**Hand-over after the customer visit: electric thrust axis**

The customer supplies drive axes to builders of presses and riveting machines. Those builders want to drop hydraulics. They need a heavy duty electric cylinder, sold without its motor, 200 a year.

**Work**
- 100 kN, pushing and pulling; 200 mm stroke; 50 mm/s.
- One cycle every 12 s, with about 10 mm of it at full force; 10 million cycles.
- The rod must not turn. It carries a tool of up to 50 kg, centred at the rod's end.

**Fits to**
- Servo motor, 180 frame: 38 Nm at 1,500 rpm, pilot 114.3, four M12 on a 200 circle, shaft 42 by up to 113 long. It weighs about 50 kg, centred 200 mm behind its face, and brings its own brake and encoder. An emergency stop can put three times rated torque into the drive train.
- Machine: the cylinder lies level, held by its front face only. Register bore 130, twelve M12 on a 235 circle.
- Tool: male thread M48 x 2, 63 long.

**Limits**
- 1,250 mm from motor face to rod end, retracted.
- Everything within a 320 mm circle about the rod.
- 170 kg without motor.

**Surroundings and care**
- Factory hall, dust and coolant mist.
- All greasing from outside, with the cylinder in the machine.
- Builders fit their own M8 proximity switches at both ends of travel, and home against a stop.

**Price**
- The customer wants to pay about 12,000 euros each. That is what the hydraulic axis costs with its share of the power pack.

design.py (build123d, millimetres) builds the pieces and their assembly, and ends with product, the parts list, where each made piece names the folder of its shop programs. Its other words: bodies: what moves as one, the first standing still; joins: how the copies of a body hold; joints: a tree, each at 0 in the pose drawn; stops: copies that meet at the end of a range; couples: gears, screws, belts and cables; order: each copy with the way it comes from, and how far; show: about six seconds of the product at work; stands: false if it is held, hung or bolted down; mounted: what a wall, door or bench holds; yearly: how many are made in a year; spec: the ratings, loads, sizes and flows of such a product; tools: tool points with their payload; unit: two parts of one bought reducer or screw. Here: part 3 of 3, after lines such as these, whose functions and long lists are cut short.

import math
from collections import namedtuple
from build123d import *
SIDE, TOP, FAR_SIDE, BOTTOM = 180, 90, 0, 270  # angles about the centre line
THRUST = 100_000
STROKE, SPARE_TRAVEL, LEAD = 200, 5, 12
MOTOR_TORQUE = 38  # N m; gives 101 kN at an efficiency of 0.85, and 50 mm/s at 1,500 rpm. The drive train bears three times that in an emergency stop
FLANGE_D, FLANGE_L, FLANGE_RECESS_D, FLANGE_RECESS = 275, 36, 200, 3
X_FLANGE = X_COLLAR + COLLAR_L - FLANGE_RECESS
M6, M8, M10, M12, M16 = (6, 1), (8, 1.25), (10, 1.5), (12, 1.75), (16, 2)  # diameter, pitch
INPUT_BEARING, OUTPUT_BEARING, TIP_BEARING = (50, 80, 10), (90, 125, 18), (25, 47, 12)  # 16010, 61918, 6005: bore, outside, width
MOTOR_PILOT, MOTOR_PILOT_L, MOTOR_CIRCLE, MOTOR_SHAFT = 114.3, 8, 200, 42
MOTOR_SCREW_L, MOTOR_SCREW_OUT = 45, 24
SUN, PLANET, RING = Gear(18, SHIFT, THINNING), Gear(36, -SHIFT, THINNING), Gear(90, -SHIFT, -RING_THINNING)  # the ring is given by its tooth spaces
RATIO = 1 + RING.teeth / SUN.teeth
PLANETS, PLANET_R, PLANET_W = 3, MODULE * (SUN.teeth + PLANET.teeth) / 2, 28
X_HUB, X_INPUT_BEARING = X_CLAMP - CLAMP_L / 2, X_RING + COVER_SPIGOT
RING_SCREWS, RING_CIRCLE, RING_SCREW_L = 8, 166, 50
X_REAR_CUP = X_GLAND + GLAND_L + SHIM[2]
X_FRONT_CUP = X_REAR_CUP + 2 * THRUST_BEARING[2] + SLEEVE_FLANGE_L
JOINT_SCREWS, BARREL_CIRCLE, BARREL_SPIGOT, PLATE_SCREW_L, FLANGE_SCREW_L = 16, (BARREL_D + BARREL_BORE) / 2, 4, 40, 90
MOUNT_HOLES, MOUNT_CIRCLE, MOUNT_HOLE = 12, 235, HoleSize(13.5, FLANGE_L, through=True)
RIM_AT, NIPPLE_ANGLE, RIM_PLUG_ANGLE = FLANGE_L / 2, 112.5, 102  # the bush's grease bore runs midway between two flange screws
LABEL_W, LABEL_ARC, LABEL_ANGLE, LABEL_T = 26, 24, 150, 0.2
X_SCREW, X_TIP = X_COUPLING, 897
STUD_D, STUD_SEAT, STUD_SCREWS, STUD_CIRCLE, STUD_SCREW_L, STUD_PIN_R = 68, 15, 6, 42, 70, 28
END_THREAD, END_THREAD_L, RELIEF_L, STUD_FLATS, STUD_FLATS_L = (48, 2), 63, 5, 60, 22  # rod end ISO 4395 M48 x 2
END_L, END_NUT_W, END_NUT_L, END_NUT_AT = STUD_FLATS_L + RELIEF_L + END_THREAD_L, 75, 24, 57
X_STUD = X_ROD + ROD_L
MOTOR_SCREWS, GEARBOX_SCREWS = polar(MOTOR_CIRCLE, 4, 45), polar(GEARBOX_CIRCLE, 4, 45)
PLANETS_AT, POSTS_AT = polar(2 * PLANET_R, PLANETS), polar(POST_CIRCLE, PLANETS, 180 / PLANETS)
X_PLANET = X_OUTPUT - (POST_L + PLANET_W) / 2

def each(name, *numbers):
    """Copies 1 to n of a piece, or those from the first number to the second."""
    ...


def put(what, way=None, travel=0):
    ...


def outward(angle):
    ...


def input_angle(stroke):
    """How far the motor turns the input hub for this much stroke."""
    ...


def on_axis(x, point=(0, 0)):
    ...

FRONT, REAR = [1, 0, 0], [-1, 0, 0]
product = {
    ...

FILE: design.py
    "bodies": {
        "frame": ["Bearing block-1"],
        "rod": ["Ball nut-1", "Nut nipple-1", *each("Nut screw", 8), "Piston-1", *each("Guide strip", 4), "Rod-1", *each("Rod screw", JOINT_SCREWS), "Rod dowel-1",
                "Rod end stud-1", *each("Stud screw", STUD_SCREWS), "Stud pin-1", "Rod end nut-1"],
        "spindle": ["Ball screw-1", *each("Thrust bearing cone", 2), "Bearing sleeve-1", "Locknut-1", "Tip bearing inner-1", "Tip circlip-1", "Screw key-1", "Coupling-1", "Coupling screw-1", "Spider-1",
                    "Carrier-1", *each("Output bearing inner", 2), "Output circlip-1", *each("Planet pin", 3), *each("Thrust washer", 6), "Carrier plate-1", *each("Carrier screw", 3)],
        "input": ["Input hub-1", "Sun pinion-1", "Input bearing inner-1", *each("Input circlip", 2), "Clamp collar-1", "Clamp screw-1"],
        **{f"planet {k}": [f"Planet-{k}", f"Needle cage-{k}"] for k in (1, 2, 3)},
        "tip guide": ["Tip guide-1", "Tip bearing outer-1", "Guide circlip-1", *each("Tip strip", 2)],
    },

    # Seals, dowels and pins are drawn at their nominal size: their makers' oversize gives the press
    "joins": [
        ["Block dowel-1", "Bearing block-1", "press"],
        ["Block dowel-2", "Coupling block-1", "press"],
        *[[pin, "Barrel-1", "press"] for pin in each("Barrel dowel", 2)],
        *[[pin, "Ring housing-1", "press"] for pin in each("Ring dowel", 2)],
        ["Barrel dowel-3", "Front flange-1", "press"],
        ["Rod dowel-1", "Piston-1", "press"],
        *[[ring, "Bearing sleeve-1", "press"] for ring in each("Thrust bearing cone", 2)],
        ["Tip bearing inner-1", "Ball screw-1", "press"],
        ["Output seal-1", "Output housing-1", "press"],
        *[[ring, "Carrier-1", "press"] for ring in each("Output bearing inner", 2) + each("Planet pin", 3)],
        *[[ring, "Input hub-1", "press"] for ring in ("Input bearing inner-1", "Sun pinion-1")],
        *[[ring, "Front flange-1", "press"] for ring in ("Rod bush-1", "Wiper-1")],
        ["Tip bearing outer-1", "Tip guide-1", "press"],
        ["Input seal-1", "Input cover-1", "press"],
        ["Block seal-1", "Bearing gland-1", "press"],
        ["Stud pin-1", "Rod end stud-1", "press"],
        ["Clamp collar-1", "Input hub-1", "clamp"],
        ["Coupling-1", "Ball screw-1", "clamp"],
        ["Tip circlip-1", "Ball screw-1", "snap"],
        ["Guide circlip-1", "Tip guide-1", "snap"],
        *[[clip, "Input hub-1", "snap"] for clip in each("Input circlip", 2)],
        ["Output circlip-1", "Carrier-1", "snap"],
        ["Bore circlip-1", "Output housing-1", "snap"],
        ["Rear buffer-1", "Square plate-1", "glue"],
        ["Front buffer-1", "Collar-1", "glue"],
        ["Rating label-1", "Front flange-1", "glue"],
    ],
    "joints": [
        {"name": "stroke", "type": "slide", "on": "frame", "moves": "rod", "at": on_axis(X_FLANGE), "axis": FRONT, "range": [-SPARE_TRAVEL, STROKE + SPARE_TRAVEL]},
        {"name": "spindle", "type": "hinge", "on": "frame", "moves": "spindle", "at": on_axis((X_REAR_CUP + X_FRONT_CUP) / 2), "axis": FRONT},
        # The input has no stop of its own: its range is that of the rod.
        {"name": "input", "type": "hinge", "on": "frame", "moves": "input", "at": on_axis(X_INPUT_BEARING + INPUT_BEARING[2] / 2), "axis": FRONT, "range": [input_angle(STROKE + SPARE_TRAVEL), input_angle(-SPARE_TRAVEL)]},
        *[{"name": f"planet {k}", "type": "hinge", "on": "spindle", "moves": f"planet {k}", "at": on_axis(X_PLANET + PLANET_W / 2, p), "axis": FRONT} for k, p in enumerate(PLANETS_AT, 1)],
        {"name": "tip guide", "type": "hinge", "on": "spindle", "moves": "tip guide", "at": on_axis(X_TIP + TIP_BEARING[2] / 2), "axis": FRONT},
    ],
    # The buffers stop a homing run; the customer's drive keeps the rod off them at full thrust.
    "stops": [
        {"joint": "stroke", "at": -SPARE_TRAVEL, "between": ["Ball nut-1", "Rear buffer-1"]},
        {"joint": "stroke", "at": STROKE + SPARE_TRAVEL, "between": ["Piston-1", "Front buffer-1"]},
    ],
    "couples": [
        {"follows": "spindle", "drive": "input", "ratio": 1 / RATIO, "between": ["Planet-1", "Sun pinion-1"]},
        *[{"follows": f"planet {k}", "drive": "spindle", "ratio": -RING.teeth / PLANET.teeth, "between": [f"Planet-{k}", "Ring housing-1"]} for k in (1, 2, 3)],
        {"follows": "stroke", "drive": "spindle", "ratio": -LEAD / 360, "between": ["Ball nut-1", "Ball screw-1"], "unit": True},
    ],
    # Sold without a motor: supply, brake, encoder and their cables come with the customer's servo motor, so there are no drives or cables here.
    # The ball screw does not lock itself: that motor's brake holds the load.
    "tools": [{"on": "Rod end stud-1", "at": on_axis(X_STUD + END_L), "payload_kg": 50}],
    # All screws but the motor's four get thread locker. Those stand half inserted, with their washers loose on them, until a motor is fitted.
    "order": [
        put("Barrel-1"),
        put(each("Guide key", 2), FRONT, 380),
        put(each("Key screw", 5), outward(TOP), 30),
        put(each("Key screw", 6, 10), outward(BOTTOM), 30),
        put("Barrel dowel-1", REAR, 15),
        {"group": "plate", "steps": [put("Square plate-1"), put("Rear buffer-1", FRONT, 10)]},
        put("@plate", REAR, 30),
        put(each("Plate screw", JOINT_SCREWS), REAR, 55),
        {"group": "screw and rod", "steps": [
            put(["Ball screw-1", "Ball nut-1"]),
            put("Nut nipple-1", outward(SIDE), 15),
            put("Piston-1", FRONT, 400),
            put(each("Nut screw", 8), REAR, 50),
            {"group": "tip guide", "steps": [put("Tip guide-1"), put(["Tip bearing inner-1", "Tip bearing outer-1"], FRONT, 20), put("Guide circlip-1", FRONT, 10)]},
            put("@tip guide", FRONT, 25),
            put(["Tip circlip-1", "Rod dowel-1"], FRONT, 15),
            put("Tip strip-1", outward(SIDE), 40),
            put("Tip strip-2", outward(FAR_SIDE), 40),
            {"group": "rod", "steps": [
                put("Rod end stud-1"),
                put("Stud pin-1", REAR, 15),
                put("Rod-1", REAR, 30),
                put(each("Stud screw", STUD_SCREWS), REAR, 325),
            ]},
            put("@rod", FRONT, 235),
            put(each("Rod screw", JOINT_SCREWS), FRONT, 50),
            put(each("Guide strip", 2), outward(SIDE), 70),
            put(each("Guide strip", 3, 4), outward(FAR_SIDE), 70),
        ]},
        put("@screw and rod", FRONT, 610),
        put("Barrel dowel-2", FRONT, 15),
        {"group": "collar", "steps": [put("Collar-1"), put("Front buffer-1", REAR, 10)]},
        put("@collar", FRONT, 200),
        {"group": "flange", "steps": [
            put("Front flange-1"),
            put("Rod bush-1", REAR, 45),
            put("Barrel dowel-3", REAR, 40),
            put("Wiper-1", FRONT, 15),
            put("Flange nipple-1", outward(NIPPLE_ANGLE), 10),
            put("Rim plug-1", outward(RIM_PLUG_ANGLE), 10),
            put("Rating label-1", outward(LABEL_ANGLE), 10),
        ]},
        put("@flange", FRONT, 170),
        put(each("Flange screw", JOINT_SCREWS), FRONT, 110),
        put("Rod end nut-1", FRONT, 40),
        put("Thrust bearing cup-2", REAR, 175),
        {"group": "sleeve", "steps": [put("Bearing sleeve-1"), put("Thrust bearing cone-1", REAR, 60), put("Thrust bearing cone-2", FRONT, 40)]},
        put("@sleeve", REAR, 170),
        {"group": "bearing block", "steps": [put("Bearing block-1"), put("Block dowel-1", FRONT, 15)]},
        put("@bearing block", REAR, 170),
        put(each("Housing bolt", 4), REAR, 125),
        put("Thrust bearing cup-1", REAR, 95),
        put("Bearing shim-1", REAR, 75),
        {"group": "gland", "steps": [put("Bearing gland-1"), put("Block seal-1", REAR, 30)]},  # the lip points outward, to let spent grease pass
        put("@gland", REAR, 75),
        put(each("Gland screw", JOINT_SCREWS), REAR, 40),  # the sleeve's drag now shows the preload
        put("Locknut-1", REAR, 60),
        put("Screw key-1", outward(TOP), 10),
        put("Coupling-1", REAR, 35),
        put("Coupling screw-1", outward(SIDE), 70),
        put("Spider-1", REAR, 25),
        {"group": "coupling block", "steps": [put("Coupling block-1"), put("Block dowel-2", FRONT, 15)]},
        put("@coupling block", REAR, 95),
        put(each("Block screw", 8), REAR, 100),
        {"group": "gearbox", "steps": [
            put("Output housing-1"),
            put(["Output bearing outer-1", "Output bearing inner-1"], FRONT, 75),
            {"group": "carrier", "steps": [
                put("Carrier-1"),
                put(each("Planet pin", 3), REAR, 45),
                put(each("Thrust washer", 3), REAR, 45),
                put(each("Needle cage", 3), REAR, 45),
                put(each("Planet", 3), REAR, 45),
                put(each("Thrust washer", 4, 6), REAR, 15),
                put("Carrier plate-1", REAR, 15),
                put(each("Carrier screw", 3), REAR, 25),
            ]},
            put("@carrier", REAR, 115),  # a tube from the front backs the first bearing's inner ring
            put(["Output bearing outer-2", "Output bearing inner-2"], FRONT, 70),  # the carrier stands on its plate
            put("Bore circlip-1", FRONT, 55),
            put("Output circlip-1", FRONT, 55),
            put("Output seal-1", FRONT, 45),
            put("Housing O-ring-1", REAR, 50),
            {"group": "ring", "steps": [put("Ring housing-1"), put("Ring dowel-1", FRONT, 15), put("Ring dowel-2", REAR, 25)]},
            put("@ring", REAR, 60),
            {"group": "input housing", "steps": [put("Input housing-1"), put("Housing O-ring-2", FRONT, 10)]},
            put("@input housing", REAR, 20),
            put(each("Ring screw", RING_SCREWS), REAR, 85),
            {"group": "input", "steps": [
                put("Input hub-1"),
                put("Sun pinion-1", FRONT, 50),
                put(["Input bearing inner-1", "Input bearing outer-1"], FRONT, 65),
                put("Input circlip-1", FRONT, 50),
            ]},
            put("@input", REAR, 70),
            put("Large plug-2", outward(TOP), 10),
        ]},
        put("@gearbox", REAR, 50),
        *[{"put": [f"{name}-{k}"], "path": [[-10, 0, 0], [0, y / 3, z / 3]]} for name in ("Washer", "Spring washer") for k, (y, z) in enumerate(GEARBOX_SCREWS, 1)],
        put(each("Gearbox screw", 4), REAR, 45),
        {"group": "cover", "steps": [put("Input cover-1"), put("Input seal-1", REAR, 15), put("Cover O-ring-1", FRONT, 10)]},
        put("@cover", REAR, 85),
        put("Clamp collar-1", REAR, 30),
        put("Input circlip-2", REAR, 10),
        put("Clamp screw-1", outward(SIDE), 60),
        put("Adapter neck-1", REAR, 70),
        put("Motor adapter-1", REAR, 40),
        put(each("Adapter screw", 4), REAR, 150),  # tightened with a mandrel in hub and motor pilot
        put(["Access plug-1", *each("Block plug", 2), "Side plug-1", *each("Port plug", 3)], outward(SIDE), 20),
        put("Breather-1", outward(FAR_SIDE), 15),
        put("Large plug-1", outward(TOP), 15),
        put("Large plug-3", outward(BOTTOM), 15),
        put(each("Washer", 5, 8), REAR, 10),
        put(each("Spring washer", 5, 8), REAR, 10),
        put(each("Motor screw", 4), REAR, 30),
    ],
    "show": [
        {"move": {"input": input_angle(STROKE - 20)}, "seconds": 2},  # approach
        {"move": {"input": input_angle(STROKE)}, "seconds": 1.5, "steady": True},  # press
        {"move": {"input": 0}, "seconds": 2.5},  # return
    ],
    "spec": {
        "grams": 145_000,
        "size": [X_STUD + END_L + MOTOR_SCREW_OUT + M12[0], FLANGE_D, FLANGE_D],
        "mates": [["Motor adapter-1", f"PCD {MOTOR_CIRCLE}"], ["Front flange-1", f"PCD {MOUNT_CIRCLE}"], ["Rod end stud-1", "M%dx%d" % END_THREAD]],
        "loads": [*[{"on": "Rod end stud-1", "newtons": THRUST, "way": way, "at": on_axis(X_STUD + END_L)} for way in (REAR, FRONT)], {"joint": "input", "newton_metres": MOTOR_TORQUE}],
        "work": [{"drive": "input", "by": "motor", "out": "stroke", "travel": STROKE, "newtons": THRUST, "rated": 1000 * MOTOR_TORQUE}],
    },
    "stands": False,
    "mounted": ["Front flange-1"],
}
